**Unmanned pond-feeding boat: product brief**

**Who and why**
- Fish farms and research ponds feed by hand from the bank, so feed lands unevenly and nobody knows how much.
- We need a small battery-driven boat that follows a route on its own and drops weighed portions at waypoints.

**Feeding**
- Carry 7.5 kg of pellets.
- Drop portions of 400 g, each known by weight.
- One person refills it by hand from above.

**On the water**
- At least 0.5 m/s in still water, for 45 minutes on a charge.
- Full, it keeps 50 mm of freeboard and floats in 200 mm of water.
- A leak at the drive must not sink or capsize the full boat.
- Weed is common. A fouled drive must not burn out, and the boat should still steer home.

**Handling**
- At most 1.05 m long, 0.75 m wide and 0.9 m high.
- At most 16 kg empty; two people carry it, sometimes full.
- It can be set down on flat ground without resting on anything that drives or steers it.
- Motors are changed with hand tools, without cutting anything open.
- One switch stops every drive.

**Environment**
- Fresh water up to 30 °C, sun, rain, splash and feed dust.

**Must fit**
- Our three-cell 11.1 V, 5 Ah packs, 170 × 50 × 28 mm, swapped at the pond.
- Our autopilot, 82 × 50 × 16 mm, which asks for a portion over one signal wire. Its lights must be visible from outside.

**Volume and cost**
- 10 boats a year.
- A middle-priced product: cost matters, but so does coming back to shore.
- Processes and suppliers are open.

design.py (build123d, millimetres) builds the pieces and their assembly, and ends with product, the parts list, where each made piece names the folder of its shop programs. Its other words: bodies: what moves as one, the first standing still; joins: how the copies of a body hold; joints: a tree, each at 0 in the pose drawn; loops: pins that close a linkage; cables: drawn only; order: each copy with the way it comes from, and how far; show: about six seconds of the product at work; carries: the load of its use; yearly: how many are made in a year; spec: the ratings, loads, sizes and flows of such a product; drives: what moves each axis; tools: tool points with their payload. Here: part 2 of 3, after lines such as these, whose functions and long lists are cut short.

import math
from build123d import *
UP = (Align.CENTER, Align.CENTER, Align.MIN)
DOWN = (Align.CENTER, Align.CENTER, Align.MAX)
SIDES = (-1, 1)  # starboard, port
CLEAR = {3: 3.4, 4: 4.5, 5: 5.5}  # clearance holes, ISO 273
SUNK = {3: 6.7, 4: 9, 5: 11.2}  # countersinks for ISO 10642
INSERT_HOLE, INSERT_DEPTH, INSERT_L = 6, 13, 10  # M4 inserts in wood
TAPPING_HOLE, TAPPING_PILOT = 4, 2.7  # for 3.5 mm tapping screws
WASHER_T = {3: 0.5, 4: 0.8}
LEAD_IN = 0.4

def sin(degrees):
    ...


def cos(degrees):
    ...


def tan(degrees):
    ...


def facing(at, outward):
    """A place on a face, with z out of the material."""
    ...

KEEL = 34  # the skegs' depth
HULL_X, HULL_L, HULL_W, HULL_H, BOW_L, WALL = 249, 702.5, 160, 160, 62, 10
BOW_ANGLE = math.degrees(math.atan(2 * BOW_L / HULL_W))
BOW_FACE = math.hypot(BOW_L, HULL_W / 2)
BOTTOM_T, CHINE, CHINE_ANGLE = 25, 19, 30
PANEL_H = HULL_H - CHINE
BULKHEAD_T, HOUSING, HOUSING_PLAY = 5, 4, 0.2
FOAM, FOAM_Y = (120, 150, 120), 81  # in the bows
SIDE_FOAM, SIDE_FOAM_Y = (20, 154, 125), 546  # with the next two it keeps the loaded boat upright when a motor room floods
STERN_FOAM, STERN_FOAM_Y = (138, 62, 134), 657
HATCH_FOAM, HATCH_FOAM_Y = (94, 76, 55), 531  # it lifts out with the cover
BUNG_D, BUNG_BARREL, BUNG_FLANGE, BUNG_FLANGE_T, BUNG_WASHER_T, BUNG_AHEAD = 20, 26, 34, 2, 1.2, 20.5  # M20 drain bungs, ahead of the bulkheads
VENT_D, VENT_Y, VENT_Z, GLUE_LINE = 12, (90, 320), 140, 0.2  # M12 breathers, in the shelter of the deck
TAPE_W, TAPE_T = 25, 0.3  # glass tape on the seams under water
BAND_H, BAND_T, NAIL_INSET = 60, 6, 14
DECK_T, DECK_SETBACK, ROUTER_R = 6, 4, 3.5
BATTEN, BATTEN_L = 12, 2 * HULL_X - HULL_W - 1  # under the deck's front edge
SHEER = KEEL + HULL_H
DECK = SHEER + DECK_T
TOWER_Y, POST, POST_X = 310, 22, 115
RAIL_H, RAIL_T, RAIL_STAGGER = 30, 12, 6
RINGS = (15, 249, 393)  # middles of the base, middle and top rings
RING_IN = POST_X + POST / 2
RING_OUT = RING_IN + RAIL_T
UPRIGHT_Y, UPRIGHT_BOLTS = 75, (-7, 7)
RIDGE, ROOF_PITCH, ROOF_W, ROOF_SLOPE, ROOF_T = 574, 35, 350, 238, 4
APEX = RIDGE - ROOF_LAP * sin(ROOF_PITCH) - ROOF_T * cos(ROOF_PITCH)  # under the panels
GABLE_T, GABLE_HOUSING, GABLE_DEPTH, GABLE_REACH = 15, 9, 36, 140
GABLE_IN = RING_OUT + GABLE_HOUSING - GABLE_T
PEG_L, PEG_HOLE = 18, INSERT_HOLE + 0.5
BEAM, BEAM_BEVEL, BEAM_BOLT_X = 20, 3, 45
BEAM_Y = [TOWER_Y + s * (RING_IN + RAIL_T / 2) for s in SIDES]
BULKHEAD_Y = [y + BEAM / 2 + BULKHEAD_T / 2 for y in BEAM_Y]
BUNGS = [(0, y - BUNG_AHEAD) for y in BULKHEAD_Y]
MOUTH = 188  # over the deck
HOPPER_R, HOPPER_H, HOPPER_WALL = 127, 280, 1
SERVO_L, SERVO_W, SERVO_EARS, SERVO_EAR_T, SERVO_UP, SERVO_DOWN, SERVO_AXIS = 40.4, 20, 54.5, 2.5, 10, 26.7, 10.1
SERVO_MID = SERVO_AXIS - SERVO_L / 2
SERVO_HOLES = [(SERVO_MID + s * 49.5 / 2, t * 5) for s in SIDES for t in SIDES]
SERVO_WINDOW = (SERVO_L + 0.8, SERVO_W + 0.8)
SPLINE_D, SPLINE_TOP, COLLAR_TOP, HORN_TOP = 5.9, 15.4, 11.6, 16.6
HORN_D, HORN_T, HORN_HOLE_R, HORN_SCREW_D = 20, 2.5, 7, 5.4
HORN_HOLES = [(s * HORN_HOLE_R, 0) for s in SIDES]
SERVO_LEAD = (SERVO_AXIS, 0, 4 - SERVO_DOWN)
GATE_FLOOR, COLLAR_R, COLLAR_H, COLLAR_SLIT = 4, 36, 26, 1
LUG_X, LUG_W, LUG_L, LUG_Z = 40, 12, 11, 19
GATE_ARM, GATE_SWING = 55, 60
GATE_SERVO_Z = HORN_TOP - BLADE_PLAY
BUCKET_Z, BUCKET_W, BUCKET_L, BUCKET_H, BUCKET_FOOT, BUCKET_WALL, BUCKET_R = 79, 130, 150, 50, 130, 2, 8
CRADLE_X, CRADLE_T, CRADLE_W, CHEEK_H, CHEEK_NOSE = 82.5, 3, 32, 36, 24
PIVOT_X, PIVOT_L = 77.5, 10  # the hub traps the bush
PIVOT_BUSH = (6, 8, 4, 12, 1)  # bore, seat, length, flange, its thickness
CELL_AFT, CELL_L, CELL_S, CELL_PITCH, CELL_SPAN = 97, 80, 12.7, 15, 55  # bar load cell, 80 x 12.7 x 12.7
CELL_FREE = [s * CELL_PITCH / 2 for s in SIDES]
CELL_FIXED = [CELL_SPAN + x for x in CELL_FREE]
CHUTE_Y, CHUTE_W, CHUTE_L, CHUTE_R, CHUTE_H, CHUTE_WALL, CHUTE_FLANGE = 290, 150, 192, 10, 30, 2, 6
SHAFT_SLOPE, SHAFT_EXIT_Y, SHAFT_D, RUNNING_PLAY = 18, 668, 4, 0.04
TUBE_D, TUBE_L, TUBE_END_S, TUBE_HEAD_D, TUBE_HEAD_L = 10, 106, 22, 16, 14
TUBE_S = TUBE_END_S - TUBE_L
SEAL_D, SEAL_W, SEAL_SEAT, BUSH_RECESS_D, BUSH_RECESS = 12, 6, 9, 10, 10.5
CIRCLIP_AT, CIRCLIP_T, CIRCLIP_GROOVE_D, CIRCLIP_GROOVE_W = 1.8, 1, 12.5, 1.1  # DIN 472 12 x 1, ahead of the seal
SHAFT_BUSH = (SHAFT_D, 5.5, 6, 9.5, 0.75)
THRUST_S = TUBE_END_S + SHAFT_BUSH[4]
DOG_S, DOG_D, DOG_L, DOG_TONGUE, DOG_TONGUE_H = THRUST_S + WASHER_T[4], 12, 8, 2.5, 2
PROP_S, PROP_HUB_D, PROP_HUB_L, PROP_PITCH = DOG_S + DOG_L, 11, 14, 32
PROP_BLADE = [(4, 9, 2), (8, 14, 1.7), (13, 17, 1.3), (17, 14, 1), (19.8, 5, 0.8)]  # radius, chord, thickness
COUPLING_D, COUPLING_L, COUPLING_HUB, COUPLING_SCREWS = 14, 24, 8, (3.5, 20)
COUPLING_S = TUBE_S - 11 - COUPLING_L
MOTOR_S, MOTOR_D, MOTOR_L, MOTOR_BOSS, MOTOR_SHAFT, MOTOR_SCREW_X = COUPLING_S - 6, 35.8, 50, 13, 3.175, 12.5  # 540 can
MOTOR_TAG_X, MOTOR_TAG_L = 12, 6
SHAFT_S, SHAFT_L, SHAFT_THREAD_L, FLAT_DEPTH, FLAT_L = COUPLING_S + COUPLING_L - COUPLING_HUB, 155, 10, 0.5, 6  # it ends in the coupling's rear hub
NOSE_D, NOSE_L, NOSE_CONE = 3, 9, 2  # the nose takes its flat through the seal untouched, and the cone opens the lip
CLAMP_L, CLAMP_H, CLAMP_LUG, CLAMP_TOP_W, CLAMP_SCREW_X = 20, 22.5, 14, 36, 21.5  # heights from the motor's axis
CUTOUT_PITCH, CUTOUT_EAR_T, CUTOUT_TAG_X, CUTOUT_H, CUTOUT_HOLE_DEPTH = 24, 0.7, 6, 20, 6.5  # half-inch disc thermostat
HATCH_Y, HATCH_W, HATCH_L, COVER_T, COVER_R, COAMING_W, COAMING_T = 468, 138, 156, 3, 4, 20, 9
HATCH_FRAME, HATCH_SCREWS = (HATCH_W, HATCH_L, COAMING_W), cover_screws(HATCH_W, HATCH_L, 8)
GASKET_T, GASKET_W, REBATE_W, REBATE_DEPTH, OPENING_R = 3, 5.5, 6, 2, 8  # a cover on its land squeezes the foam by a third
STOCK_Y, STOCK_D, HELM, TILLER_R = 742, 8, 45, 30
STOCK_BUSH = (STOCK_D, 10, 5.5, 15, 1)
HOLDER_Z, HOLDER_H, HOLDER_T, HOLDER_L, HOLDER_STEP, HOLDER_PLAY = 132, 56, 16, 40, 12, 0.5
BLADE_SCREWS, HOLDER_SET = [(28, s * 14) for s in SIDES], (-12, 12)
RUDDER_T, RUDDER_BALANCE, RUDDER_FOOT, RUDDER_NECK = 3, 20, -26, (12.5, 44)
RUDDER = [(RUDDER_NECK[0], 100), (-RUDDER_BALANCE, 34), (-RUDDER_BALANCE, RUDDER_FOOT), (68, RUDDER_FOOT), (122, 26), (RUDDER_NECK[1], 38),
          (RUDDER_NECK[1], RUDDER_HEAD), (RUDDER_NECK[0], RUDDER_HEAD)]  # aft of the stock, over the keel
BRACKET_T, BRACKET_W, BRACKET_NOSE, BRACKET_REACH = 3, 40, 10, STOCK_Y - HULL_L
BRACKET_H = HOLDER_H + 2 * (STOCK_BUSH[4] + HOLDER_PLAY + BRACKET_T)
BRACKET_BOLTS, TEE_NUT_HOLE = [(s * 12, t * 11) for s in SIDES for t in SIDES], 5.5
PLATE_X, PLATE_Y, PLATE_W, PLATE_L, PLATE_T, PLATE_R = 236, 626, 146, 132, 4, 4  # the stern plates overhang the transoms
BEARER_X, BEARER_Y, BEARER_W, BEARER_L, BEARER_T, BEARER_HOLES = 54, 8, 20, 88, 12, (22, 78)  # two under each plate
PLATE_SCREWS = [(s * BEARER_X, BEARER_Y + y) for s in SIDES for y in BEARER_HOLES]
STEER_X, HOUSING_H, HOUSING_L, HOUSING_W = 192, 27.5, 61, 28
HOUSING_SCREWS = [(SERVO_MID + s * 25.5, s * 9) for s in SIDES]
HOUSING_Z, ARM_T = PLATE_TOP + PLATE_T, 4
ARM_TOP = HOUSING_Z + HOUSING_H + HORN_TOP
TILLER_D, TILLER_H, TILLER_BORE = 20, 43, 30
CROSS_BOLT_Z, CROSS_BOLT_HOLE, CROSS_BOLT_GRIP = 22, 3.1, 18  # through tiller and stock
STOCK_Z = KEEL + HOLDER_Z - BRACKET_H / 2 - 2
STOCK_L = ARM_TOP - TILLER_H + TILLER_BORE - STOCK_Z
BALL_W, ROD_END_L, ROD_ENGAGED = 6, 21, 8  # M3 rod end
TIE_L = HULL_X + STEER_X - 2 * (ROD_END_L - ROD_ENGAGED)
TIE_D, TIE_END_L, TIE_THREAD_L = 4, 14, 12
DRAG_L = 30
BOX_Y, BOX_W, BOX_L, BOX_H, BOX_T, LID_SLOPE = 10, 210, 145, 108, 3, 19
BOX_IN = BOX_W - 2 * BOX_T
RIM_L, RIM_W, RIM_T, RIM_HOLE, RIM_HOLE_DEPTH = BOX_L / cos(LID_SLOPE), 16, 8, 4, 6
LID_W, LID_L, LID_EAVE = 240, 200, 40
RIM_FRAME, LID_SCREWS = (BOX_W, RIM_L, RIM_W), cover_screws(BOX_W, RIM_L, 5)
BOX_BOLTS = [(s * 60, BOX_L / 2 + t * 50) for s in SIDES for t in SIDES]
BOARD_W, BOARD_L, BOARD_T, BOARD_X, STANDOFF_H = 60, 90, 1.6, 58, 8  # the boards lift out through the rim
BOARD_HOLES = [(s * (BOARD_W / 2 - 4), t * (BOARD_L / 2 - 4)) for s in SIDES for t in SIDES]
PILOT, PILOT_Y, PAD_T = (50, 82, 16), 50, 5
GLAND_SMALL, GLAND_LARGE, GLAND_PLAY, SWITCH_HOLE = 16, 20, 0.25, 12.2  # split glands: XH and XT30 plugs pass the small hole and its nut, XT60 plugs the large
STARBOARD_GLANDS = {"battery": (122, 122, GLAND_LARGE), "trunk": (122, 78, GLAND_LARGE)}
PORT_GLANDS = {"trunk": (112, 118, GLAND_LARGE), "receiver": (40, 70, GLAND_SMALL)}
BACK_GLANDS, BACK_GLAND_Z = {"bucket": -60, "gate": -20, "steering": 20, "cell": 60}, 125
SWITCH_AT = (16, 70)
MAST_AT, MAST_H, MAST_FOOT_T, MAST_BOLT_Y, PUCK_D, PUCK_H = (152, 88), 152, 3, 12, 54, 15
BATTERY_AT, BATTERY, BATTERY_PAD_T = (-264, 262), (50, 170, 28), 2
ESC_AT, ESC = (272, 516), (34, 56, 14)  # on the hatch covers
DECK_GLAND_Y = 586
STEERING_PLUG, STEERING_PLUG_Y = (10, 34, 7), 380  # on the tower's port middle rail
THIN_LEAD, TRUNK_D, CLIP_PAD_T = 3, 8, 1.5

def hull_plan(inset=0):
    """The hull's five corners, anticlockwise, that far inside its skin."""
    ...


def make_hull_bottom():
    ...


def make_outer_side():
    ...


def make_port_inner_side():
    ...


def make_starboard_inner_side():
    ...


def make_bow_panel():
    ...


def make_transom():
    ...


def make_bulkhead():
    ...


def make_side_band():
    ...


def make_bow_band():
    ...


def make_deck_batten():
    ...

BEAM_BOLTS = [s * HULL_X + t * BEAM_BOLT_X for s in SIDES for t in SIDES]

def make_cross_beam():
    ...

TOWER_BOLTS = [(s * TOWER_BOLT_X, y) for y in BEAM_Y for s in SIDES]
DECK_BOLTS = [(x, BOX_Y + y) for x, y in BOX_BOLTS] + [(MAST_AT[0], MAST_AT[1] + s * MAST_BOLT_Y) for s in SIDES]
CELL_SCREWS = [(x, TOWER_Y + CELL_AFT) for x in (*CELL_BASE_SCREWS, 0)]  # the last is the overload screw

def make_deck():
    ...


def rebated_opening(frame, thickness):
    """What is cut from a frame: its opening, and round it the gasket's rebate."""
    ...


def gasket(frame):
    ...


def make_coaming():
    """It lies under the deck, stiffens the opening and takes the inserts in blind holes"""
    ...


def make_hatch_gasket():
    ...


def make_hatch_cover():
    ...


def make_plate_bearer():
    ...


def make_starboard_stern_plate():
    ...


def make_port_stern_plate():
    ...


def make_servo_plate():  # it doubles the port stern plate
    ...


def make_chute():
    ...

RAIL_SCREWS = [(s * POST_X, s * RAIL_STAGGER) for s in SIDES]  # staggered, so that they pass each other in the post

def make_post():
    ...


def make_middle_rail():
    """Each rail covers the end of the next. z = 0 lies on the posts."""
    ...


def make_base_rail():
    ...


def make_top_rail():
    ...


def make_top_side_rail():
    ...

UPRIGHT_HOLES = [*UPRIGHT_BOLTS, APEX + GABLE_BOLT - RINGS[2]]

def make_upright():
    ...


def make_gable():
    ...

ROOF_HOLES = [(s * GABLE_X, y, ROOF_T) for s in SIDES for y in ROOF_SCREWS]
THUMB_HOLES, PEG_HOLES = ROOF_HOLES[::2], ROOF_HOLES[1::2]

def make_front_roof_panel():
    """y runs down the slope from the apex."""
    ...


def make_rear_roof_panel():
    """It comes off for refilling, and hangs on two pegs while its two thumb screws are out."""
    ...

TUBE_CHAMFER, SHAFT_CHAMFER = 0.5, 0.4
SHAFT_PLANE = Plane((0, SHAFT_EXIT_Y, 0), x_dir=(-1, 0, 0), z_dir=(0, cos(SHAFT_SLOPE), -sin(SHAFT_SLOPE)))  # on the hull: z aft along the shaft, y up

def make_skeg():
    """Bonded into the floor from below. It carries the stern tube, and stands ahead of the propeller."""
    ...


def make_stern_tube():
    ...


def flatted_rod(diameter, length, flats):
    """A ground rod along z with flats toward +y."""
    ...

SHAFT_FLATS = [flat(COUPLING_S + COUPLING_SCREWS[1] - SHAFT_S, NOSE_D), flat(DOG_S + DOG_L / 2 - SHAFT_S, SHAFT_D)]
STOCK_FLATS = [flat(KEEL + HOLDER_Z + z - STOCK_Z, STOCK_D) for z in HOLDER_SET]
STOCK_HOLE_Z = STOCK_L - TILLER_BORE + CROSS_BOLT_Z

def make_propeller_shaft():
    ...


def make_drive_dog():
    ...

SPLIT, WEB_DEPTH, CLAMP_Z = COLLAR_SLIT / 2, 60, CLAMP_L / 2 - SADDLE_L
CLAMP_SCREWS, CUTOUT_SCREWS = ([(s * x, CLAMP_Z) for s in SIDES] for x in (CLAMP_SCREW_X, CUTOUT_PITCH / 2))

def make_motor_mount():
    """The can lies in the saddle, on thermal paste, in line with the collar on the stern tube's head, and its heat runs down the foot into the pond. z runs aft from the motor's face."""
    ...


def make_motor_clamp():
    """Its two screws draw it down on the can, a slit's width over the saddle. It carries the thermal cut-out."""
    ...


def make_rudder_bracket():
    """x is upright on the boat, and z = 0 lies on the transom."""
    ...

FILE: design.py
def make_blade_holder():
    """x is aft of the stock, y upright."""
    with BuildPart() as holder:
        with Locations((-HOLDER_T / 2, 0)):
            Box(HOLDER_T / 2 + HOLDER_L, HOLDER_H, HOLDER_T, align=(Align.MIN, Align.CENTER, Align.CENTER))
        with Locations((HOLDER_STEP, 0, -RUDDER_T / 2)):  # the blade's seat
            Box(HOLDER_L, HOLDER_H, HOLDER_T, align=(Align.MIN, Align.CENTER, Align.MIN), mode=Mode.SUBTRACT)
        with Locations(*[facing((0, s * HOLDER_H / 2, 0), (0, s, 0)) for s in SIDES]):  # H7 for the stock
            CounterSinkHole(STOCK_D / 2, STOCK_D / 2 + LEAD_IN, counter_sink_angle=90)
        with Locations(*BLADE_SCREWS):  # M4
            Hole(4 / 2)
        with Locations(*[(0, z) for z in HOLDER_SET]):  # M4 set screws
            Cylinder(4 / 2, HOLDER_T, align=UP, mode=Mode.SUBTRACT)
    return holder.part


def make_rudder_blade():
    with BuildPart() as blade:
        with BuildSketch() as outline:
            Polygon(*RUDDER, align=None)
            fillet(outline.vertices(), 4)
        extrude(amount=RUDDER_T)
        with Locations(*[(y, HOLDER_Z + z) for y, z in BLADE_SCREWS]):
            Hole(CLEAR[4] / 2)
    return blade.part


def make_rudder_stock():
    with BuildPart() as stock:
        add(flatted_rod(STOCK_D, STOCK_L, STOCK_FLATS))
        with Locations(facing((0, 0, STOCK_HOLE_Z), (1, 0, 0))):
            Hole(CROSS_BOLT_HOLE / 2)
    return stock.part


def make_tiller():
    with BuildPart() as tiller:
        Cylinder(TILLER_D / 2, TILLER_H, align=UP)
        with BuildSketch(Plane.XY.offset(TILLER_H)):
            Polygon((-5, -TILLER_R), (5, -TILLER_R), (8, 0), (-8, 0), align=None)
            with Locations((0, -TILLER_R)):
                Circle(5)
                Circle(3.2 / 2, mode=Mode.SUBTRACT)
        extrude(amount=-ARM_T)
        with Locations(facing((0, 0, 0), (0, 0, -1))):  # socket for the stock
            CounterSinkHole(STOCK_D / 2, STOCK_D / 2 + LEAD_IN, TILLER_BORE + 1, 90)
        with Locations(*[(0, s * (CROSS_BOLT_GRIP + TILLER_D) / 2, CROSS_BOLT_Z) for s in SIDES]):  # seats for the cross bolt's washers
            Box(TILLER_D, TILLER_D, 14, mode=Mode.SUBTRACT)
        with Locations(facing((0, 0, CROSS_BOLT_Z), (0, 1, 0))):
            Hole(CROSS_BOLT_HOLE / 2 + 0.1)
    return tiller.part


def make_servo_housing():
    """Open toward -y, which is aft on the boat: the servo slides in sideways with its lead and strain relief."""
    with BuildPart() as housing:
        with BuildSketch():
            with Locations((SERVO_MID, 0)):
                RectangleRounded(HOUSING_L, HOUSING_W, 2)
            with Locations((SERVO_MID, SERVO_WINDOW[1] / 2)):
                Rectangle(SERVO_WINDOW[0], HOUSING_W, align=(Align.CENTER, Align.MAX), mode=Mode.SUBTRACT)
        extrude(amount=HOUSING_H)
        with Locations((SERVO_AXIS, 4)):  # way out for the lead
            Box(HOUSING_L / 2, HOUSING_W, 9, align=(Align.CENTER, Align.MAX, Align.MIN), mode=Mode.SUBTRACT)
        with Locations(*[(x, y, HOUSING_H) for x, y in SERVO_HOLES]):
            Hole(TAPPING_PILOT / 2, 12)
        with Locations(*[facing((x, y, 0), (0, 0, -1)) for x, y in HOUSING_SCREWS]):
            Hole(TAPPING_PILOT / 2, 11)
    return housing.part


def make_tie_rod():
    with BuildPart() as rod:
        Cylinder(3 / 2, TIE_L, align=UP)  # M3 ends
        chamfer(rod.edges().filter_by(GeomType.CIRCLE), SHAFT_CHAMFER)
        with Locations((0, 0, TIE_END_L)):
            Cylinder(TIE_D / 2, TIE_L - 2 * TIE_END_L, align=UP)
    return rod.part


# ---------------------------------------------------------------- electronics box

def box_height(y):
    return BOX_H + y * tan(LID_SLOPE)


def box_side(holes):
    with BuildPart() as side:
        with BuildSketch():
            Polygon((0, 0), (BOX_L, 0), (BOX_L, box_height(BOX_L)), (0, BOX_H), align=None)
        extrude(amount=BOX_T)
        for y, z, diameter in holes:
            with Locations((y, z)):
                Hole(diameter / 2)
    return side.part


def make_starboard_box_side():
    return box_side([(y, z, d + GLAND_PLAY) for y, z, d in STARBOARD_GLANDS.values()] + [(*SWITCH_AT, SWITCH_HOLE)])


def make_port_box_side():
    return box_side([(y, z, d + GLAND_PLAY) for y, z, d in PORT_GLANDS.values()])


def box_wall(y):
    with BuildPart() as wall:
        with BuildSketch(Plane.YZ):  # bevelled to the lid's slope
            Polygon((0, 0), (BOX_T, 0), (BOX_T, box_height(y + BOX_T)), (0, box_height(y)), align=None)
        extrude(amount=BOX_IN / 2, both=True)
    return wall.part


def make_box_front():
    return box_wall(0)


def make_box_back():
    with BuildPart() as back:
        add(box_wall(BOX_L - BOX_T))
        with Locations(*[facing((x, 0, BACK_GLAND_Z), (0, 1, 0)) for x in BACK_GLANDS.values()]):
            Hole((GLAND_SMALL + GLAND_PLAY) / 2)
    return back.part


STANDOFFS = [(s * BOARD_X + x, BOX_L / 2 + y) for s in SIDES for x, y in BOARD_HOLES]


def make_box_floor():
    with BuildPart() as floor:
        with Locations((0, BOX_L / 2)):
            Box(BOX_IN, BOX_L - 2 * BOX_T, BOX_T, align=UP)
        with Locations(*BOX_BOLTS):
            Hole(CLEAR[4] / 2)
        with Locations(*[facing((x, y, 0), (0, 0, -1)) for x, y in STANDOFFS]):
            CounterSinkHole(CLEAR[3] / 2, SUNK[3] / 2, counter_sink_angle=90)
    return floor.part


def make_box_rim():
    with BuildPart() as rim:
        Box(BOX_W, RIM_L, RIM_T, align=(Align.CENTER, Align.MIN, Align.MIN))
        add(rebated_opening(RIM_FRAME, RIM_T), mode=Mode.SUBTRACT)
        with Locations(*[(x, y, RIM_T) for x, y in LID_SCREWS]):  # blind, for M3 inserts
            Hole(RIM_HOLE / 2, RIM_HOLE_DEPTH)
    return rim.part


def make_lid_gasket():
    return gasket(RIM_FRAME)


def make_box_lid():
    with BuildPart() as lid:
        with BuildSketch():
            with Locations((0, LID_L / 2 - LID_EAVE)):
                RectangleRounded(LID_W, LID_L, 2)
        extrude(amount=BOX_T)
        with Locations(*LID_SCREWS):
            Hole(CLEAR[3] / 2)
    return lid.part


def bare_board():
    with BuildPart() as board:
        Box(BOARD_W, BOARD_L, BOARD_T, align=UP)
        with Locations(*BOARD_HOLES):
            Hole(3.2 / 2)
    return board.part


def make_power_board():
    return bare_board()


def make_feeder_board():
    return bare_board()


def make_autopilot_pad():
    with BuildPart() as pad:
        with BuildSketch():
            RectangleRounded(PILOT[0] - 4, PILOT[1] - 6, 4)
        extrude(amount=PAD_T)
    return pad.part


# ---------------------------------------------------------------- bought parts

def key_socket(top, d):
    with BuildPart() as socket:
        with BuildSketch(Plane.XY.offset(top)):
            RegularPolygon({3: 2, 4: 2.5, 5: 3}[d] / 2, 6, major_radius=False)
        extrude(amount=-0.35 * d)
    return socket.part


def make_button_screw(d, length):
    with BuildPart() as screw:
        with BuildSketch(Plane.XZ):
            with BuildLine():
                Polyline((0.4 * d, 0.55 * d), (0, 0.55 * d), (0, -length), (d / 2, -length), (d / 2, 0), (0.95 * d, 0), (0.95 * d, 0.08 * d))
                ThreePointArc((0.95 * d, 0.08 * d), (0.72 * d, 0.36 * d), (0.4 * d, 0.55 * d))
            make_face()
        revolve(axis=Axis.Z)
        add(key_socket(0.55 * d, d), mode=Mode.SUBTRACT)
    return screw.part


def make_cap_screw(d, length):
    with BuildPart() as screw:
        Cylinder({3: 5.5, 4: 7}[d] / 2, d, align=UP)
        Cylinder(d / 2, length, align=DOWN)
        add(key_socket(d, d + 1), mode=Mode.SUBTRACT)
    return screw.part


def make_countersunk_screw(d, length):
    with BuildPart() as screw:
        Cone(d / 2, 1.115 * d, 0.615 * d, align=DOWN)
        Cylinder(d / 2, length, align=DOWN)
        add(key_socket(0, d), mode=Mode.SUBTRACT)
    return screw.part


def make_set_screw(d, length):
    with BuildPart() as screw:
        Cylinder(d / 2, length, align=DOWN)
        chamfer(screw.edges().group_by(Axis.Z)[0], 0.12 * d)
        with BuildSketch():
            RegularPolygon(d / 4, 6, major_radius=False)
        extrude(amount=-0.4 * d, mode=Mode.SUBTRACT)
    return screw.part


def pointed_screw(d, length, head):
    """A screw that cuts its own thread, from the outline of its head."""
    with BuildPart() as screw:
        with BuildSketch(Plane.XZ):
            Polygon((0, -length), (0.1 * d, -length), (d / 2, d - length), *head, (0, head[-1][1]), align=None)
        revolve(axis=Axis.Z)
        with Locations((0, 0, head[-1][1])), PolarLocations(0, 2, angular_range=180):
            Box(d, 0.2 * d, 0.3 * d, align=DOWN, mode=Mode.SUBTRACT)
    return screw.part


def make_wood_screw():
    return pointed_screw(3, 30, [(1.5, -1.5), (3, 0)])


def make_tapping_screw(length):
    return pointed_screw(3.5, length, [(1.75, 0), (3.3, 0), (3.3, 1.7), (2.25, 2.9)])


def make_nail():
    with BuildPart() as nail:
        with BuildSketch(Plane.XZ):
            with BuildLine():
                Polyline((0, 1.2), (0, -15), (0.1, -15), (0.8, -12.4), (0.8, 0), (1.6, 0))
                RadiusArc((1.6, 0), (0, 1.2), -1.7)
            make_face()
        revolve(axis=Axis.Z)
    return nail.part


def make_peg():
    with BuildPart() as peg:
        Cylinder(INSERT_HOLE / 2, PEG_L, align=UP)
        chamfer(peg.edges().filter_by(GeomType.CIRCLE), 0.6)
    return peg.part


def make_circlip():
    """DIN 472, sprung into its groove."""
    with BuildPart() as ring:
        with BuildSketch():
            Circle(CIRCLIP_GROOVE_D / 2)
            with Locations((0, 0.3)):
                Circle(CIRCLIP_GROOVE_D / 2 - 1.4, mode=Mode.SUBTRACT)
            with Locations(*[(s * 3.2, 3.1) for s in SIDES]):  # lugs for the pliers
                Circle(1.5)
                Circle(1.5 / 2, mode=Mode.SUBTRACT)
            Rectangle(3.6, CIRCLIP_GROOVE_D, align=(Align.CENTER, Align.MIN), mode=Mode.SUBTRACT)
        extrude(amount=CIRCLIP_T)
    return ring.part


def make_tee_nut():
    with BuildPart() as nut:
        Cylinder(15 / 2, 1.1, align=UP)  # its four prongs bite into the wood and are left off
        Cylinder(TEE_NUT_HOLE / 2, 6.9, align=DOWN)
        Hole(4 / 2)
    return nut.part


def make_cutout():
    """Its cap lies on the clamp. Cap, body, bracket and tabs are drawn as one"""
    with BuildPart() as cutout:
        with BuildSketch():
            SlotCenterToCenter(CUTOUT_PITCH, 8)
            Circle(10)
        extrude(amount=CUTOUT_EAR_T)
        Cylinder(17 / 2, 2, align=UP)
        Cylinder(15 / 2, 11, align=UP)
        with Locations(*[(s * CUTOUT_TAG_X, 0) for s in SIDES]):
            Box(0.8, 6.3, CUTOUT_H, align=UP)
        with Locations(*[(s * CUTOUT_PITCH / 2, 0) for s in SIDES]):
            Hole(CLEAR[3] / 2)
    return cutout.part


def make_bung_socket():
    with BuildPart() as socket:
        Cylinder(BUNG_FLANGE / 2, BUNG_FLANGE_T, align=UP)
        Cylinder(BUNG_BARREL / 2, WALL, align=UP)
        Hole(BUNG_D / 2)
    return socket.part


def make_bung():
    with BuildPart() as bung:
        Cylinder(BUNG_D / 2, WALL, align=DOWN)
        Cylinder(BUNG_BARREL / 2 + 2, 4, align=UP)
        chamfer(bung.edges().group_by(Axis.Z)[-1], 2)
        with Locations((0, 0, 4)):  # for a coin
            Box(18, 2.5, 2.5, align=DOWN, mode=Mode.SUBTRACT)
    return bung.part


def make_breather():
    with BuildPart() as vent:
        add(make_nut(1, 17, 3))
        Cylinder(8, 7, align=UP)
        fillet(vent.edges().group_by(Axis.Z)[-1], 1.5)
        Cylinder(VENT_D / 2, WALL, align=DOWN)
        with Locations((0, 0, 3)):  # up to the membrane
            Cylinder(3, WALL + 3, align=DOWN, mode=Mode.SUBTRACT)
        with Locations((0, 0, 4.5)), PolarLocations(7, 4):  # mouths under the cap
            Box(4, 3, 1.5, mode=Mode.SUBTRACT)
    return vent.part


def make_seam_tape():
    """Laid wet over the chine's seam and up the five corners to the bands, once the hull is glued, and painted with it"""
    levels = (CHINE - TAPE_W / 2 * cos(CHINE_ANGLE), TAPE_W / 2 * sin(CHINE_ANGLE)), (CHINE, 0), (HULL_H + DECK_T - BAND_H - 1, 0)
    with BuildPart() as tape:
        for beyond, mode in ((TAPE_T, Mode.ADD), (0, Mode.SUBTRACT)):
            for z, inset in levels:
                with BuildSketch(Plane.XY.offset(z)):
                    Polygon(*hull_plan(inset - beyond), align=None)
            loft(ruled=True, mode=mode)
        with BuildSketch(Plane.XY.offset(CHINE + TAPE_W / 2)):
            Polygon(*hull_plan(-WALL), align=None)
            with Locations(*hull_plan()):
                Circle(TAPE_W / 2, mode=Mode.SUBTRACT)
        extrude(amount=HULL_H, mode=Mode.SUBTRACT)
    return tape.part


def make_thumb_screw():
    with BuildPart() as screw:
        Cylinder(8, 3.5, align=UP)
        with PolarLocations(8, 24):
            Box(0.6, 0.6, 7, rotation=(0, 0, 45), mode=Mode.SUBTRACT)
        Cylinder(2, 12, align=DOWN)
    return screw.part


def make_shoulder_screw():
    with BuildPart() as screw:
        Cylinder((PIVOT_BUSH[0] - RUNNING_PLAY) / 2, PIVOT_L, align=UP)
        Cylinder(5 / 2, 9.5, align=DOWN)
        with Locations((0, 0, PIVOT_L)):
            Cylinder(5, 4.5, align=UP)
        add(key_socket(PIVOT_L + 4.5, 5), mode=Mode.SUBTRACT)
    return screw.part


def make_nut(d, across, height, collar=0):
    with BuildPart() as nut:
        with BuildSketch():
            RegularPolygon(across / 2, 6, major_radius=False)
        extrude(amount=height)
        if collar:
            Cylinder(0.47 * across, height + collar, align=UP)
        Hole(d / 2)
    return nut.part


def make_sleeve(bore, outside, length, align=UP):
    """A washer, or a heat-set insert."""
    with BuildPart() as sleeve:
        Cylinder(outside / 2, length, align=align)
        Hole(bore / 2)
    return sleeve.part


def make_wood_insert():
    with BuildPart() as insert:
        Cylinder(INSERT_HOLE / 2, INSERT_L, align=DOWN)  # its coarse thread, 8 across, bites into the wood and is left off
        Hole(4 / 2)
        with BuildSketch():
            RegularPolygon(2.1, 6, major_radius=False)
        extrude(amount=-3, mode=Mode.SUBTRACT)
    return insert.part


def make_standoff():
    with BuildPart() as standoff:
        Cylinder(0.59 * 5.5, STANDOFF_H, align=UP)
        chamfer(standoff.edges().filter_by(GeomType.CIRCLE), 0.08 * 5.5)
        with BuildSketch():
            RegularPolygon(5.5 / 2, 6, major_radius=False, rotation=30)
        extrude(amount=STANDOFF_H, mode=Mode.INTERSECT)
        Hole(3 / 2)
    return standoff.part


def make_stud():
    with BuildPart() as stud:
        Cylinder(3 / 2, DRAG_L, align=DOWN)
    return stud.part


def make_flanged_bush(bore, seat, length, flange, t):
    with BuildPart() as bush:
        Cylinder(seat / 2, length - t, align=DOWN)
        chamfer(bush.edges().group_by(Axis.Z)[0], 0.3)
        Cylinder(flange / 2, t, align=UP)
        Hole(bore / 2 + 0.01)
    return bush.part


def make_lip_seal():
    r, lip = SEAL_D / 2, (SHAFT_D - RUNNING_PLAY) / 2
    with BuildPart() as seal:
        with BuildSketch(Plane.XZ):  # the lip faces the water
            Polygon((3, 0), (r - 0.3, 0), (r, 0.5), (r, SEAL_W), (r - 1, SEAL_W), (r - 1, 1.5), (3.6, 1.5), (3.6, 5.5), (2.8, 5.5), (lip, 4.3), align=None)
        revolve(axis=Axis.Z)
    return seal.part


def make_motor_can():
    with BuildPart() as motor:
        Cylinder(MOTOR_D / 2, MOTOR_L - 7, align=DOWN)
        fillet(motor.edges().group_by(Axis.Z)[-1], 0.9)
        with Locations((0, 0, 7 - MOTOR_L)):  # end cap and rear bearing
            Cylinder(MOTOR_D / 2 - 0.5, 7, align=DOWN)
            Cylinder(MOTOR_BOSS / 2, 10, align=DOWN)
        Cylinder(MOTOR_BOSS / 2, 4.5, align=UP)
        Cylinder(MOTOR_SHAFT / 2 + 0.02, 11, mode=Mode.SUBTRACT)
        with Locations(*[(s * MOTOR_TAG_X, 0, -MOTOR_L) for s in SIDES]):  # terminals
            Box(0.5, 3.6, MOTOR_TAG_L, align=DOWN)
        with Locations(*[(s * MOTOR_SCREW_X, 0) for s in SIDES]):
            Hole(3 / 2, 4)
        with Locations(*[(0, s * MOTOR_D / 2, -14) for s in SIDES]):  # vents
            Box(12, 4, 12, mode=Mode.SUBTRACT)
    return motor.part


def make_motor_shaft():
    with BuildPart() as shaft:
        with Locations((0, 0, 13)):
            Cylinder(MOTOR_SHAFT / 2, 18.4, align=DOWN)
    return shaft.part


def make_coupling():
    with BuildPart() as coupling:
        Cylinder(COUPLING_D / 2, COUPLING_L, align=UP)
        for k in range(4):  # the cuts that let it flex
            with Locations(Rot(0, 0, 90 * k) * Pos(COUPLING_D / 2 + 1, 0, COUPLING_HUB + 1 + 2 * k)):
                Box(COUPLING_D - 4, COUPLING_D, 0.5, mode=Mode.SUBTRACT)
        Hole(NOSE_D / 2)
        Cylinder(MOTOR_SHAFT / 2 + 0.01, COUPLING_L - COUPLING_HUB, align=UP, mode=Mode.SUBTRACT)
        with Locations(*[facing((0, COUPLING_D / 2, z), (0, 1, 0)) for z in COUPLING_SCREWS]):
            Hole(3 / 2, COUPLING_D / 2)
    return coupling.part


def make_propeller(hand):
    with BuildPart() as blade:
        for r, chord, thick in PROP_BLADE:
            with BuildSketch(Plane((r, 0, 0), x_dir=(0, 2 * math.pi * r, hand * PROP_PITCH), z_dir=(1, 0, 0))):
                with BuildLine():
                    for s in SIDES:
                        ThreePointArc((-s * chord / 2, 0), (0, s * thick / 2), (s * chord / 2, 0))
                make_face()
        loft()
    with BuildPart() as propeller:
        Cylinder(PROP_HUB_D / 2, PROP_HUB_L, align=UP)
        with Locations((0, 0, PROP_HUB_L / 2 + 1)), PolarLocations(0, 3, 30):
            add(blade.part)
        Hole(SHAFT_D / 2 + 0.05)
        Box(DOG_TONGUE + 0.2, DOG_D, DOG_TONGUE_H + 0.3, align=UP, mode=Mode.SUBTRACT)
    return propeller.part


def make_servo_case():
    with BuildPart() as case:
        with BuildSketch(Plane.XY.offset(-SERVO_DOWN)):
            with Locations((SERVO_MID, 0)):
                RectangleRounded(SERVO_L, SERVO_W, 1)
        extrude(amount=SERVO_UP + SERVO_DOWN)
        with BuildSketch():
            with Locations((SERVO_MID, 0)):
                RectangleRounded(SERVO_EARS, SERVO_W, 1.6)
            with Locations(*SERVO_HOLES):
                Circle(4.4 / 2, mode=Mode.SUBTRACT)
        extrude(amount=SERVO_EAR_T)
        with BuildSketch(Plane.XY.offset(SERVO_UP)):  # covers of the last two gears
            Circle(6.5)
            with Locations((-8, 0)):
                Circle(5)
        extrude(amount=COLLAR_TOP - SERVO_UP)
        with Locations((0, 0, COLLAR_TOP)):
            Hole(SPLINE_D / 2 + 0.05, 6)
        with Locations(SERVO_LEAD):
            Box(3, 4.5, 3.2, mode=Mode.SUBTRACT)
    return case.part


def make_servo_output():
    with BuildPart() as output:
        with Locations((0, 0, SPLINE_TOP)):
            Cylinder(SPLINE_D / 2, SPLINE_TOP - COLLAR_TOP + 6, align=DOWN)
            with PolarLocations(SPLINE_D / 2, 25):
                Box(0.6, 0.3, 3.2, align=DOWN, mode=Mode.SUBTRACT)
    return output.part


def horn_hub():
    """The splined hub of a horn, with the head of the screw that holds it."""
    with BuildPart() as hub:
        with Locations((0, 0, HORN_TOP)):
            Cylinder(4.5, HORN_TOP - COLLAR_TOP - 0.5, align=DOWN)
            Cylinder(HORN_SCREW_D / 2, 1.5, align=UP)
    return hub.part


def make_disc_horn():
    with BuildPart() as horn:
        add(horn_hub())
        with Locations((0, 0, HORN_TOP)):
            Cylinder(HORN_D / 2, HORN_T, align=DOWN)
        with Locations(*HORN_HOLES):
            Hole(3 / 2)
        Cylinder(SPLINE_D / 2, SPLINE_TOP, align=UP, mode=Mode.SUBTRACT)
    return horn.part


def make_servo_arm():
    with BuildPart() as arm:
        add(horn_hub())
        with BuildSketch(Plane.XY.offset(HORN_TOP)):
            Circle(7)
            SlotCenterPoint((0, -TILLER_R / 2), (0, -TILLER_R), 8)
            with Locations((0, -TILLER_R), (0, 10 - TILLER_R)):
                Circle(3.1 / 2, mode=Mode.SUBTRACT)
        extrude(amount=-ARM_T)
        Cylinder(SPLINE_D / 2, SPLINE_TOP, align=UP, mode=Mode.SUBTRACT)
    return arm.part


def make_rod_end():
    """The ball's bore is along z, the shank along x."""
    with BuildPart() as end:
        Cylinder(6, 4.5)
        fillet(end.edges().filter_by(GeomType.CIRCLE), 0.7)
        with Locations(facing((ROD_END_L, 0, 0), (1, 0, 0))):
            Cylinder(6.5 / 2, ROD_END_L - 5.5, align=DOWN)
            Hole(3 / 2, 10)
        Sphere(4, mode=Mode.SUBTRACT)
    return end.part


def make_rod_end_ball():
    with BuildPart() as ball:
        Sphere(3.97)
        Box(8, 8, BALL_W, mode=Mode.INTERSECT)
        Hole(3 / 2 + 0.02)
    return ball.part


def make_load_cell():
    with BuildPart() as cell:
        with Locations((CELL_SPAN / 2, 0)):
            Box(CELL_L, CELL_S, CELL_S, align=UP)
        with BuildSketch(Plane.XZ):  # the window that makes it a parallel spring
            with Locations((CELL_SPAN / 2, CELL_S / 2)), GridLocations(8, 0, 2, 1):
                Circle(5.2)
        extrude(amount=CELL_S, both=True, mode=Mode.SUBTRACT)
        for places, d in ((CELL_FREE, 4), (CELL_FIXED, 5)):
            with Locations(*[(x, 0) for x in places]):
                Hole(d / 2)
    return cell.part


GLAND_H, GLAND_THREAD = 21, 12


def make_gland(d):
    """It is closed round a lead whose plug has passed the wall. Its two halves and the slit insert are drawn as one"""
    with BuildPart() as gland:
        add(make_nut(1, d + 3, 5))
        Cylinder(d / 2, GLAND_THREAD, align=DOWN)
        Cylinder(d / 2 + 1.2, GLAND_H, align=UP)
        fillet(gland.edges().group_by(Axis.Z)[-1], 3)
        with Locations((0, 0, 6.5)):
            add(make_nut(1, d + 3, 7))
        Hole({GLAND_SMALL: 8, GLAND_LARGE: 11}[d] / 2)
        Box(2 * d, 0.3, GLAND_H, align=UP, mode=Mode.SUBTRACT)  # the seam
    return gland.part


SWITCH_PIVOT, SWITCH_THROW, SWITCH_DEPTH, SWITCH_TAGS = 8, 24, 28, (-9.5, 9.5)


def make_switch_body():
    with BuildPart() as switch:
        Box(29, 17.5, 20, align=DOWN)
        Cylinder(6, 12, align=UP)
        with Locations(*[(x, 0) for x in SWITCH_TAGS]):
            Box(0.8, 6.3, SWITCH_DEPTH, align=DOWN)
        with Locations((0, 0, 12)):
            Hole(4.35, 12 - SWITCH_PIVOT + 4.35)
    return switch.part


def make_switch_lever():
    with BuildPart() as lever:
        with Locations(Pos(0, 0, SWITCH_PIVOT) * Rot(0, -SWITCH_THROW / 2, 0)):
            Sphere(4.3)
            Cone(1.8, 2.3, 17, align=UP)
        fillet(lever.edges().filter_by(GeomType.CIRCLE).sort_by(Axis.Z)[-1], 1.5)
    return lever.part


def make_module(size, sockets=(), radius=3):
    """A cased electronic unit, with the mouths of its sockets in the top."""
    with BuildPart() as module:
        Box(*size, align=UP)
        fillet(module.edges().filter_by(Axis.Z), radius)
        chamfer(module.edges().group_by(Axis.Z)[-1], 1)
        if sockets:
            with Locations(*[(x, y, size[2]) for x, y in sockets]):
                Box(9, 4, 3, align=DOWN, mode=Mode.SUBTRACT)
    return module.part


PILOT_SOCKETS = {"starboard": (-14, -30), "receiver": (14, -30), "power": (-14, -10), "trigger": (14, -10), "steering": (-14, 10), "port": (14, 10), "telemetry": (-14, 30), "radio": (14, 30)}
RADIO, TELEMETRY, REGULATOR = (20, 38, 12), (22, 38, 10), (18, 38, 9)
MODULES_AT = [(0, 103), (-21, 129.5), (21, 129.5)]  # power module, telemetry radio, radio receiver


def make_telemetry_radio():
    with BuildPart() as radio:
        add(make_module(TELEMETRY, [(0, -12)]))
        with Locations((0, 10, TELEMETRY[2])):  # 433 MHz whip
            Cone(4.5, 3, 80, align=UP)
    return radio.part


def make_speed_controller():
    with BuildPart() as controller:
        add(make_module(ESC))
        with Locations((0, 0, ESC[2])), GridLocations(4, 0, 6, 1):  # fins
            Box(2, ESC[1] - 16, 4, align=DOWN, mode=Mode.SUBTRACT)
    return controller.part


def make_battery():
    with BuildPart() as battery:
        Box(*BATTERY, align=UP)
        fillet(battery.edges(), 4)
    return battery.part


def make_foam_block(size):
    with BuildPart() as block:
        Box(*size, align=UP)
    return block.part


def make_battery_pad():
    with BuildPart() as pad:
        Box(BATTERY[0] - 8, BATTERY[1] - 30, BATTERY_PAD_T, align=UP)
    return pad.part


PLUG_AT, PLUG = (-282, 128), (16, 32, 9)
BALANCE_AT, BALANCE_PLUG = (-244, 150), (12.4, 8, 5.8)

def make_plug(size):
    with BuildPart() as plug:
        Box(*size, align=UP)
        chamfer(plug.edges().filter_by(Axis.Y).group_by(Axis.X)[0], size[2] / 4)  # its key
    return plug.part


def make_cable_clip(d):
    """A self-adhesive pad with a loop; the lead runs along y."""
    with BuildPart() as clip:
        Box(d + 10, 12, CLIP_PAD_T, align=UP)
        with BuildSketch(Plane.XZ):
            with Locations((0, CLIP_PAD_T + d / 2 + 0.5)):
                Circle(d / 2 + 1.2)
                Circle(d / 2, mode=Mode.SUBTRACT)
        extrude(amount=2, both=True)
    return clip.part


def make_mast():
    with BuildPart() as mast:
        Cylinder(18, MAST_FOOT_T, align=UP)
        Cylinder(6, 28, align=UP)
        Cylinder(2, MAST_H, align=UP)
        with Locations((0, 0, MAST_H)):
            Cone(4, 8, 16, align=DOWN)
            Cylinder(16, 2, align=DOWN)
        with Locations(*[(0, s * MAST_BOLT_Y, MAST_FOOT_T) for s in SIDES]):
            Hole(CLEAR[4] / 2, MAST_FOOT_T)
    return mast.part


def make_satellite_receiver():
    with BuildPart() as puck:
        Cylinder(PUCK_D / 2, PUCK_H, align=UP)
        fillet(puck.edges().group_by(Axis.Z)[-1], 6)
    return puck.part


# ---------------------------------------------------------------- places

X, Y, Z = Vector(1, 0, 0), Vector(0, 1, 0), Vector(0, 0, 1)


def laid(at, x, z):
    return Plane(at, x_dir=x, z_dir=z).location


def down(places, depth):
    """The same places, that far along their screws."""
    return [place * Pos(0, 0, -depth) for place in places]


def behind(places, grip):
    """Where washers and nuts sit on bolts that pass through that much."""
    return [place * Pos(0, 0, -grip) * Rot(180, 0, 0) for place in places]


FLIP = Rot(0, 180, 0)
HULLS = [Pos(s * HULL_X, 0, KEEL) for s in SIDES]
PANEL_Z, BAND_Z = CHINE + PANEL_H / 2, HULL_H + DECK_T - BAND_H / 2
TOWER = Pos(0, TOWER_Y, DECK)
QUARTERS = [TOWER * Rot(0, 0, 90 * k) for k in range(4)]  # front, port, rear, starboard
RAILS = [[quarter * laid((0, -RING_IN, z), X, -Y) for quarter in QUARTERS] for z in RINGS]
SLOPES = [TOWER * Pos(0, 0, APEX) * Rot(0, 0, turn) * Rot(-ROOF_PITCH, 0, 0) for turn in (180, 0)]
GABLES = [TOWER * laid((s * GABLE_IN, 0, APEX), s * Y, s * X) for s in SIDES]
HATCHES = [Pos(s * HULL_X, HATCH_Y, DECK) for s in SIDES]
PLATES = [Pos(s * PLATE_X, PLATE_Y, DECK + BEARER_T) for s in SIDES]
DECK_GLANDS = [Pos(s * HULL_X, DECK_GLAND_Y, DECK + COVER_T) for s in SIDES]
SHAFT_LINES = [hull * SHAFT_PLANE.location for hull in HULLS]
SHAFT_AFT, SHAFT_UP = SHAFT_PLANE.z_dir, SHAFT_PLANE.y_dir
MOUNTS = down(SHAFT_LINES, -MOTOR_S)
CUTOUTS = [mount * laid((0, CLAMP_H, CLAMP_Z), X, Y) for mount in MOUNTS]
HOLDERS = [hull * laid((0, STOCK_Y, HOLDER_Z), Y, X) for hull in HULLS]
BRACKETS = [hull * laid((0, HULL_L, HOLDER_Z), Z, Y) for hull in HULLS]
TILLERS = [Pos(s * HULL_X, STOCK_Y, ARM_TOP - TILLER_H) for s in SIDES]
GATE = TOWER * Pos(0, 0, MOUTH - GATE_FLOOR)
CELL = TOWER * Pos(0, CELL_AFT, 0)
BUCKET = TOWER * Pos(0, 0, BUCKET_Z)
STEERING = Pos(STEER_X, STOCK_Y, HOUSING_Z) * Rot(0, 0, 180)  # the lead leaves inboard
SERVOS = [STEERING * Pos(0, 0, HOUSING_H), GATE * Pos(0, GATE_ARM, GATE_SERVO_Z) * FLIP, BUCKET * laid((-CRADLE_X - SERVO_EAR_T, 0, 0), -Y, X)]
PIN_Y, LINK_GRIP = STOCK_Y - TILLER_R, WASHER_T[3] + BALL_W
TIE_Z, DRAG_Z = ARM_TOP + LINK_GRIP - BALL_W / 2, ARM_TOP - ARM_T - LINK_GRIP + BALL_W / 2
ROD_ENDS = [laid((x, PIN_Y, z), way, Z) for x, z, way in ((STEER_X, TIE_Z, -X), (-HULL_X, TIE_Z, X), (STEER_X, DRAG_Z, X), (HULL_X, DRAG_Z, -X))]
BOX = Pos(0, BOX_Y, DECK)
RIM = BOX * Pos(0, 0, BOX_H) * Rot(LID_SLOPE, 0, 0)
BOARDS = [BOX * Pos(s * BOARD_X, BOX_L / 2, BOX_T + STANDOFF_H) for s in SIDES]
AUTOPILOT = BOX * Pos(0, PILOT_Y, BOX_T + PAD_T)
MODULES = [BOX * Pos(x, y, BOX_T) * Rot(0, 0, 90) for x, y in MODULES_AT]
SWITCH = BOX * laid((-BOX_IN / 2, *SWITCH_AT), Z, -X)
SIDE_GLANDS = [{name: BOX * facing((s * BOX_W / 2, y, z), s * X) for name, (y, z, _) in glands.items()} for s, glands in zip(SIDES, (STARBOARD_GLANDS, PORT_GLANDS))]
REAR_GLANDS = {name: BOX * facing((x, BOX_L, BACK_GLAND_Z), Y) for name, x in BACK_GLANDS.items()}
DECK_CLIPS = {"steering": Pos(146, 590, DECK) * Rot(0, 0, 165), "cell": Pos(95, 340, DECK) * Rot(0, 0, 178)}  # each lead runs toward the box along its clip's y
RAIL_CLIPS = {name: laid((x, y, DECK + RINGS[1] - drop), Z, X) for name, x, y, drop in (("stern", RING_OUT, 420, 0), ("middle", RING_OUT, 340, 6), ("gate", -RING_IN, 300, 6))}
RAIL_PLUG = laid((RING_OUT, STEERING_PLUG_Y, DECK + RINGS[1]), Z, X)
TRUNK_CLIPS = [Pos(-215, 385, DECK) * Rot(0, 0, 213), Pos(205, 400, DECK) * Rot(0, 0, 141)]

if __name__ == "__main__":
    bow = [Pos(0, -BOW_L, 0) * turn * Rot(0, 0, BOW_ANGLE) for turn in (FLIP, Location())]
    beam_bolts = [facing((x, y - BEAM / 2, SHEER - BEAM / 2), -Y) for y in BEAM_Y for x in BEAM_BOLTS]
    bracket_bolts = [bracket * Pos(z, x, BRACKET_T) for bracket in BRACKETS for x, z in BRACKET_BOLTS]
    tower_bolts = [facing((x, y, SHEER - BEAM), -Z) for x, y in TOWER_BOLTS]
    hopper_bolts = [rail * Pos(0, 0, RAIL_T) for rail in RAILS[2]]
    deck_bolts = [Pos(x, y, DECK + BOX_T) for x, y in DECK_BOLTS]
    collar_bolts = [GATE * facing((s * LUG_X, -LUG_L, LUG_Z), -Y) for s in SIDES]
    m4_backs = behind(beam_bolts, BEAM + BULKHEAD_T) + behind(tower_bolts, BEAM + DECK_T + RAIL_H) + behind(hopper_bolts, RAIL_T + HOPPER_WALL) + behind(deck_bolts, BOX_T + DECK_T) + behind(collar_bolts, 2 * LUG_L)
    upright_bolts, gable_bolts = ([TOWER * facing((s * (RING_OUT + RAIL_T), t * UPRIGHT_Y, RINGS[2] + z), s * X) for s in SIDES for t in SIDES for z in heights] for heights in (UPRIGHT_HOLES[:2], UPRIGHT_HOLES[2:]))
    m3_backs = behind(upright_bolts, 2 * RAIL_T) + behind(gable_bolts, RAIL_T + GABLE_T - GABLE_HOUSING)
    m4_heads, m3_heads = beam_bolts + tower_bolts + hopper_bolts, upright_bolts + gable_bolts  # these bear on wood
    cross_bolts = [tiller * facing((0, CROSS_BOLT_GRIP / 2, CROSS_BOLT_Z), Y) for tiller in TILLERS]
    cheek_screws = [SERVOS[2] * Pos(x, y, 0) * FLIP for x, y in SERVO_HOLES]
    link_bolts = [Pos(-HULL_X, PIN_Y, ARM_TOP + LINK_GRIP), Pos(HULL_X, PIN_Y, ARM_TOP)]
    arm_bolt = Pos(STEER_X, PIN_Y, ARM_TOP + LINK_GRIP)
    cell_screws = [facing((x, y, SHEER), -Z) for x, y in CELL_SCREWS]
    hatch_screws = [hatch * Pos(x, y) for hatch in HATCHES for x, y in HATCH_SCREWS]
    plate_screws = [[plate * Pos(x, y) for x, y in PLATE_SCREWS] for plate in PLATES]
    bungs = [hull * Pos(x, y) for hull in HULLS for x, y in BUNGS]
    roof_inserts = [SLOPES[0] * Pos(-x, y) for x, y, _ in ROOF_HOLES] + [SLOPES[1] * Pos(x, y) for x, y, _ in THUMB_HOLES]
    lid_screws = [RIM * Pos(x, y, RIM_T) for x, y in LID_SCREWS]
    box_glands = [SIDE_GLANDS[1]["receiver"], *REAR_GLANDS.values()]
    trunk_glands = [glands["trunk"] for glands in SIDE_GLANDS]
    standoffs = [BOX * Pos(x, y, BOX_T) for x, y in STANDOFFS]
    (*_, on_nose), (*_, on_flat) = SHAFT_FLATS

    def copies(piece, places):
        return [place * piece for place in places]

    assembly = Compound(children=[
        Pos(0, 0, SHEER) * make_deck(),  # Deck-1
        *copies(make_hull_bottom(), HULLS),  # Hull bottom
        *copies(make_outer_side(), [hull * laid((s * HULL_W / 2, 0, PANEL_Z), Y, -s * X) for s, hull in zip(SIDES, HULLS)]),  # Outer side
        HULLS[0] * laid((HULL_W / 2, 0, PANEL_Z), Y, -X) * make_starboard_inner_side(),  # Starboard inner side-1
        HULLS[1] * laid((-HULL_W / 2, 0, PANEL_Z), Y, X) * make_port_inner_side(),  # Port inner side-1
        *copies(make_bow_panel(), [hull * Pos(0, 0, PANEL_Z) * face for hull in HULLS for face in bow]),  # Bow panel
        *copies(make_transom(), [hull * laid((0, HULL_L, 0), X, -Y) for hull in HULLS]),  # Transom
        *copies(make_bulkhead(), [hull * laid((0, y + BULKHEAD_T / 2, 0), X, -Y) for hull in HULLS for y in BULKHEAD_Y]),  # Bulkhead
        *copies(make_foam_block(FOAM), [hull * Pos(0, FOAM_Y, WALL) for hull in HULLS]),  # Flotation block
        *copies(make_foam_block(SIDE_FOAM), [hull * Pos(s * (HULL_W / 2 - WALL - SIDE_FOAM[0] / 2), SIDE_FOAM_Y, BOTTOM_T) for hull in HULLS for s in SIDES]),  # Side foam
        *copies(make_foam_block(STERN_FOAM), [hull * Pos(0, STERN_FOAM_Y, BOTTOM_T) for hull in HULLS]),  # Stern foam
        *copies(make_seam_tape(), HULLS),  # Seam tape
        *copies(make_bung_socket(), bungs),  # Bung socket
        *copies(make_sleeve(BUNG_D, BUNG_BARREL + 1, BUNG_WASHER_T), behind(bungs, 0)),  # Bung washer
        *copies(make_bung(), behind(bungs, BUNG_WASHER_T)),  # Drain bung
        *copies(make_breather(), [hull * facing((-s * HULL_W / 2, y, VENT_Z), -s * X) for s, hull in zip(SIDES, HULLS) for y in VENT_Y]),  # Breather
        *copies(make_side_band(), [hull * Pos(0, 0, BAND_Z) * turn * Pos(HULL_W / 2, 0, 0) for hull, turn in zip(HULLS, (FLIP, Location()))]),  # Side band
        *copies(make_bow_band(), [hull * Pos(0, 0, BAND_Z) * face for hull in HULLS for face in bow]),  # Bow band
        *copies(make_nail(), [hull * Pos(0, 0, HULL_H - BAND_T) * face * facing((BOW_FACE - NAIL_INSET, -BAND_T, 0), -Y) for hull, face in zip(HULLS, bow)]),  # Band nail
        Pos(0, DECK_SETBACK + BATTEN / 2, SHEER - BATTEN / 2) * make_deck_batten(),  # Deck batten-1
        *copies(make_cross_beam(), [Pos(0, y, SHEER - BEAM / 2) for y in BEAM_Y]),  # Cross beam
        *copies(make_sleeve(4.3, 9, WASHER_T[4]), m4_heads),  # M4 head washer
        *copies(make_button_screw(4, 35), down(beam_bolts, -WASHER_T[4])),  # Beam bolt
        *copies(make_sleeve(4.3, 9, WASHER_T[4]), m4_backs),  # M4 washer
        *copies(make_nut(4, 7, 3.2, 1.8), down(m4_backs, -WASHER_T[4])),  # M4 locknut
        Pos(0, CHUTE_Y, DECK) * make_chute(),  # Chute-1
        *copies(make_coaming(), down(HATCHES, DECK_T + COAMING_T)),  # Coaming
        *copies(make_wood_insert(), hatch_screws + plate_screws[0] + plate_screws[1]),  # Hatch insert
        *copies(make_hatch_gasket(), down(HATCHES, REBATE_DEPTH)),  # Hatch gasket
        *copies(make_hatch_cover(), HATCHES),  # Hatch cover
        *copies(make_foam_block(HATCH_FOAM), [Pos(s * HULL_X, HATCH_FOAM_Y, DECK - HATCH_FOAM[2]) for s in SIDES]),  # Hatch foam
        *copies(make_button_screw(4, 12), down(hatch_screws, -COVER_T) + down(plate_screws[0], -PLATE_T)),  # Hatch screw
        *copies(make_plate_bearer(), [plate * Pos(s * BEARER_X, BEARER_Y, -BEARER_T) for plate in PLATES for s in SIDES]),  # Plate bearer
        PLATES[0] * make_starboard_stern_plate(),  # Starboard stern plate-1
        PLATES[1] * make_port_stern_plate(),  # Port stern plate-1
        PLATES[1] * Pos(0, 0, PLATE_T) * make_servo_plate(),  # Servo plate-1
        *copies(make_button_screw(4, 16), down(plate_screws[1], -2 * PLATE_T)),  # Servo plate screw

        *copies(make_skeg(), HULLS),  # Skeg
        *copies(make_stern_tube(), down(SHAFT_LINES, -TUBE_S)),  # Stern tube
        *copies(make_flanged_bush(*SHAFT_BUSH), [line * end for line in SHAFT_LINES for end in (Pos(0, 0, TUBE_S + BUSH_RECESS) * FLIP, Pos(0, 0, TUBE_END_S))]),  # Shaft bush
        *copies(make_lip_seal(), down(SHAFT_LINES, SEAL_W - SEAL_SEAT - TUBE_S)),  # Lip seal
        *copies(make_circlip(), down(SHAFT_LINES, -CIRCLIP_AT - TUBE_S)),  # Seal circlip
        *copies(make_motor_mount(), MOUNTS),  # Motor mount
        *copies(make_motor_can(), MOUNTS),  # Motor
        *copies(make_motor_shaft(), MOUNTS),  # Motor shaft
        *copies(make_motor_clamp(), MOUNTS),  # Motor clamp
        *copies(make_cap_screw(3, 22), [mount * facing((x, CLAMP_LUG, z), Y) for mount in MOUNTS for x, z in CLAMP_SCREWS]),  # Mount screw
        *copies(make_cutout(), CUTOUTS),  # Thermal cut-out
        *copies(make_button_screw(3, 5), [cutout * Pos(x, 0, CUTOUT_EAR_T) for cutout in CUTOUTS for x, _ in CUTOUT_SCREWS]),  # Cut-out screw
        *copies(make_coupling(), down(SHAFT_LINES, -COUPLING_S)),  # Coupling
        *copies(make_set_screw(3, 5), [line * facing((0, r + 5, COUPLING_S + z), Y) for line in SHAFT_LINES for r, z in zip((MOTOR_SHAFT / 2, on_nose), COUPLING_SCREWS)]),  # Coupling screw
        *copies(make_propeller_shaft(), down(SHAFT_LINES, -SHAFT_S)),  # Propeller shaft
        *copies(make_sleeve(4.3, 9, WASHER_T[4]), down(SHAFT_LINES, -THRUST_S)),  # Thrust washer
        *copies(make_drive_dog(), down(SHAFT_LINES, -DOG_S)),  # Drive dog
        *copies(make_set_screw(3, 4), [line * facing((0, on_flat + 4, DOG_S + DOG_L / 2), Y) for line in SHAFT_LINES]),  # Dog screw
        SHAFT_LINES[0] * Pos(0, 0, PROP_S) * make_propeller(1),  # Starboard propeller-1
        SHAFT_LINES[1] * Pos(0, 0, PROP_S) * make_propeller(-1),  # Port propeller-1
        *copies(make_nut(4, 7, 3.2, 1.8), down(SHAFT_LINES, -PROP_S - PROP_HUB_L)),  # Propeller nut

        *copies(make_rudder_bracket(), BRACKETS),  # Rudder bracket
        *copies(make_button_screw(4, 16), bracket_bolts),  # Bracket bolt
        *copies(make_tee_nut(), behind(bracket_bolts, BRACKET_T + WALL)),  # Tee nut
        *copies(make_flanged_bush(*STOCK_BUSH), [bracket * facing((s * (BRACKET_H / 2 - BRACKET_T), 0, BRACKET_REACH), -s * X) for bracket in BRACKETS for s in SIDES]),  # Stock bush
        *copies(make_blade_holder(), HOLDERS),  # Blade holder
        *copies(make_rudder_blade(), [holder * Pos(0, -HOLDER_Z, -RUDDER_T / 2) for holder in HOLDERS]),  # Rudder blade
        *copies(make_button_screw(4, 10), [holder * Pos(y, z, RUDDER_T / 2) for holder in HOLDERS for y, z in BLADE_SCREWS]),  # Blade screw
        *copies(make_rudder_stock(), [laid((s * HULL_X, STOCK_Y, STOCK_Z), -Y, Z) for s in SIDES]),  # Rudder stock
        *copies(make_set_screw(4, 5), [holder * Pos(0, z, STOCK_D / 2 - FLAT_DEPTH + 5) for holder in HOLDERS for z in HOLDER_SET]),  # Holder screw
        *copies(make_tiller(), TILLERS),  # Tiller
        *copies(make_sleeve(3.2, 7, WASHER_T[3]), cross_bolts + behind(cross_bolts, CROSS_BOLT_GRIP)),  # Tiller washer
        *copies(make_button_screw(3, 25), down(cross_bolts, -WASHER_T[3])),  # Cross bolt
        *copies(make_nut(3, 5.5, 2.4, 1.6), behind(cross_bolts, CROSS_BOLT_GRIP + WASHER_T[3])),  # Tiller nut
        STEERING * make_servo_housing(),  # Servo housing-1
        *copies(make_tapping_screw(16), [STEERING * facing((x, y, -2 * PLATE_T), -Z) for x, y in HOUSING_SCREWS]),  # Housing screw
        *copies(make_servo_case(), SERVOS),  # Servo
        *copies(make_servo_output(), SERVOS),  # Servo output
        Pos(SERVOS[0].position) * make_servo_arm(),  # Servo arm-1
        *copies(make_disc_horn(), SERVOS[1:]),  # Disc horn
        *copies(make_tapping_screw(13), [SERVOS[0] * Pos(x, y, SERVO_EAR_T) for x, y in SERVO_HOLES] + [SERVOS[1] * Pos(x, y, 0) * FLIP for x, y in SERVO_HOLES]),  # Servo screw
        *copies(make_rod_end(), ROD_ENDS),  # Rod end
        *copies(make_rod_end_ball(), ROD_ENDS),  # Rod end ball
        *copies(make_sleeve(3.2, 7, WASHER_T[3]), behind(ROD_ENDS[:2], BALL_W / 2) + down(ROD_ENDS[2:], -BALL_W / 2)),  # Link washer
        *copies(make_nut(3, 5.5, 1.5), [end * facing((ROD_END_L, 0, 0), X) for end in ROD_ENDS]),  # Jam nut
        ROD_ENDS[1] * facing((ROD_END_L - ROD_ENGAGED, 0, 0), X) * make_tie_rod(),  # Tie rod-1
        facing(((STEER_X + HULL_X + DRAG_L) / 2, PIN_Y, DRAG_Z), X) * make_stud(),  # Drag link-1
        *copies(make_cap_screw(3, 16), link_bolts),  # Tiller bolt
        arm_bolt * make_cap_screw(3, 22),  # Arm bolt-1
        *copies(make_nut(3, 5.5, 2.4, 1.6), behind(link_bolts, LINK_GRIP + ARM_T) + behind([arm_bolt], 2 * LINK_GRIP + ARM_T)),  # Link nut

        *copies(make_post(), [quarter * Pos(POST_X, -POST_X, 0) for quarter in QUARTERS]),  # Post
        *copies(make_base_rail(), RAILS[0][::2]),  # Base rail
        *copies(make_middle_rail(), RAILS[0][1::2] + RAILS[1]),  # Rail
        *copies(make_top_rail(), RAILS[2][::2]),  # Top rail
        *copies(make_top_side_rail(), RAILS[2][1::2]),  # Top side rail
        *copies(make_wood_screw(), [ring[k] * Pos(x, y, RAIL_T) for k in range(4) for ring in RAILS for x, y in RAIL_SCREWS]),  # Rail screw
        *copies(make_cap_screw(4, 65), down(tower_bolts, -WASHER_T[4])),  # Tower bolt
        *copies(make_upright(), [TOWER * laid((s * (RING_OUT + RAIL_T / 2), t * UPRIGHT_Y, RINGS[2]), -t * Y, -t * X) for s in SIDES for t in SIDES]),  # Upright
        *copies(make_sleeve(3.2, 7, WASHER_T[3]), m3_heads),  # M3 head washer
        *copies(make_button_screw(3, 30), down(upright_bolts, -WASHER_T[3])),  # Upright bolt
        *copies(make_gable(), GABLES),  # Gable
        *copies(make_button_screw(3, 30), down(gable_bolts, -WASHER_T[3])),  # Gable bolt
        *copies(make_sleeve(3.2, 7, WASHER_T[3]), m3_backs),  # M3 washer
        *copies(make_nut(3, 5.5, 2.4, 1.6), down(m3_backs, -WASHER_T[3])),  # M3 locknut
        SLOPES[0] * make_front_roof_panel(),  # Front roof panel-1
        SLOPES[1] * make_rear_roof_panel(),  # Rear roof panel-1
        *copies(make_countersunk_screw(4, 12), [SLOPES[0] * Pos(hole) for hole in ROOF_HOLES]),  # Roof screw
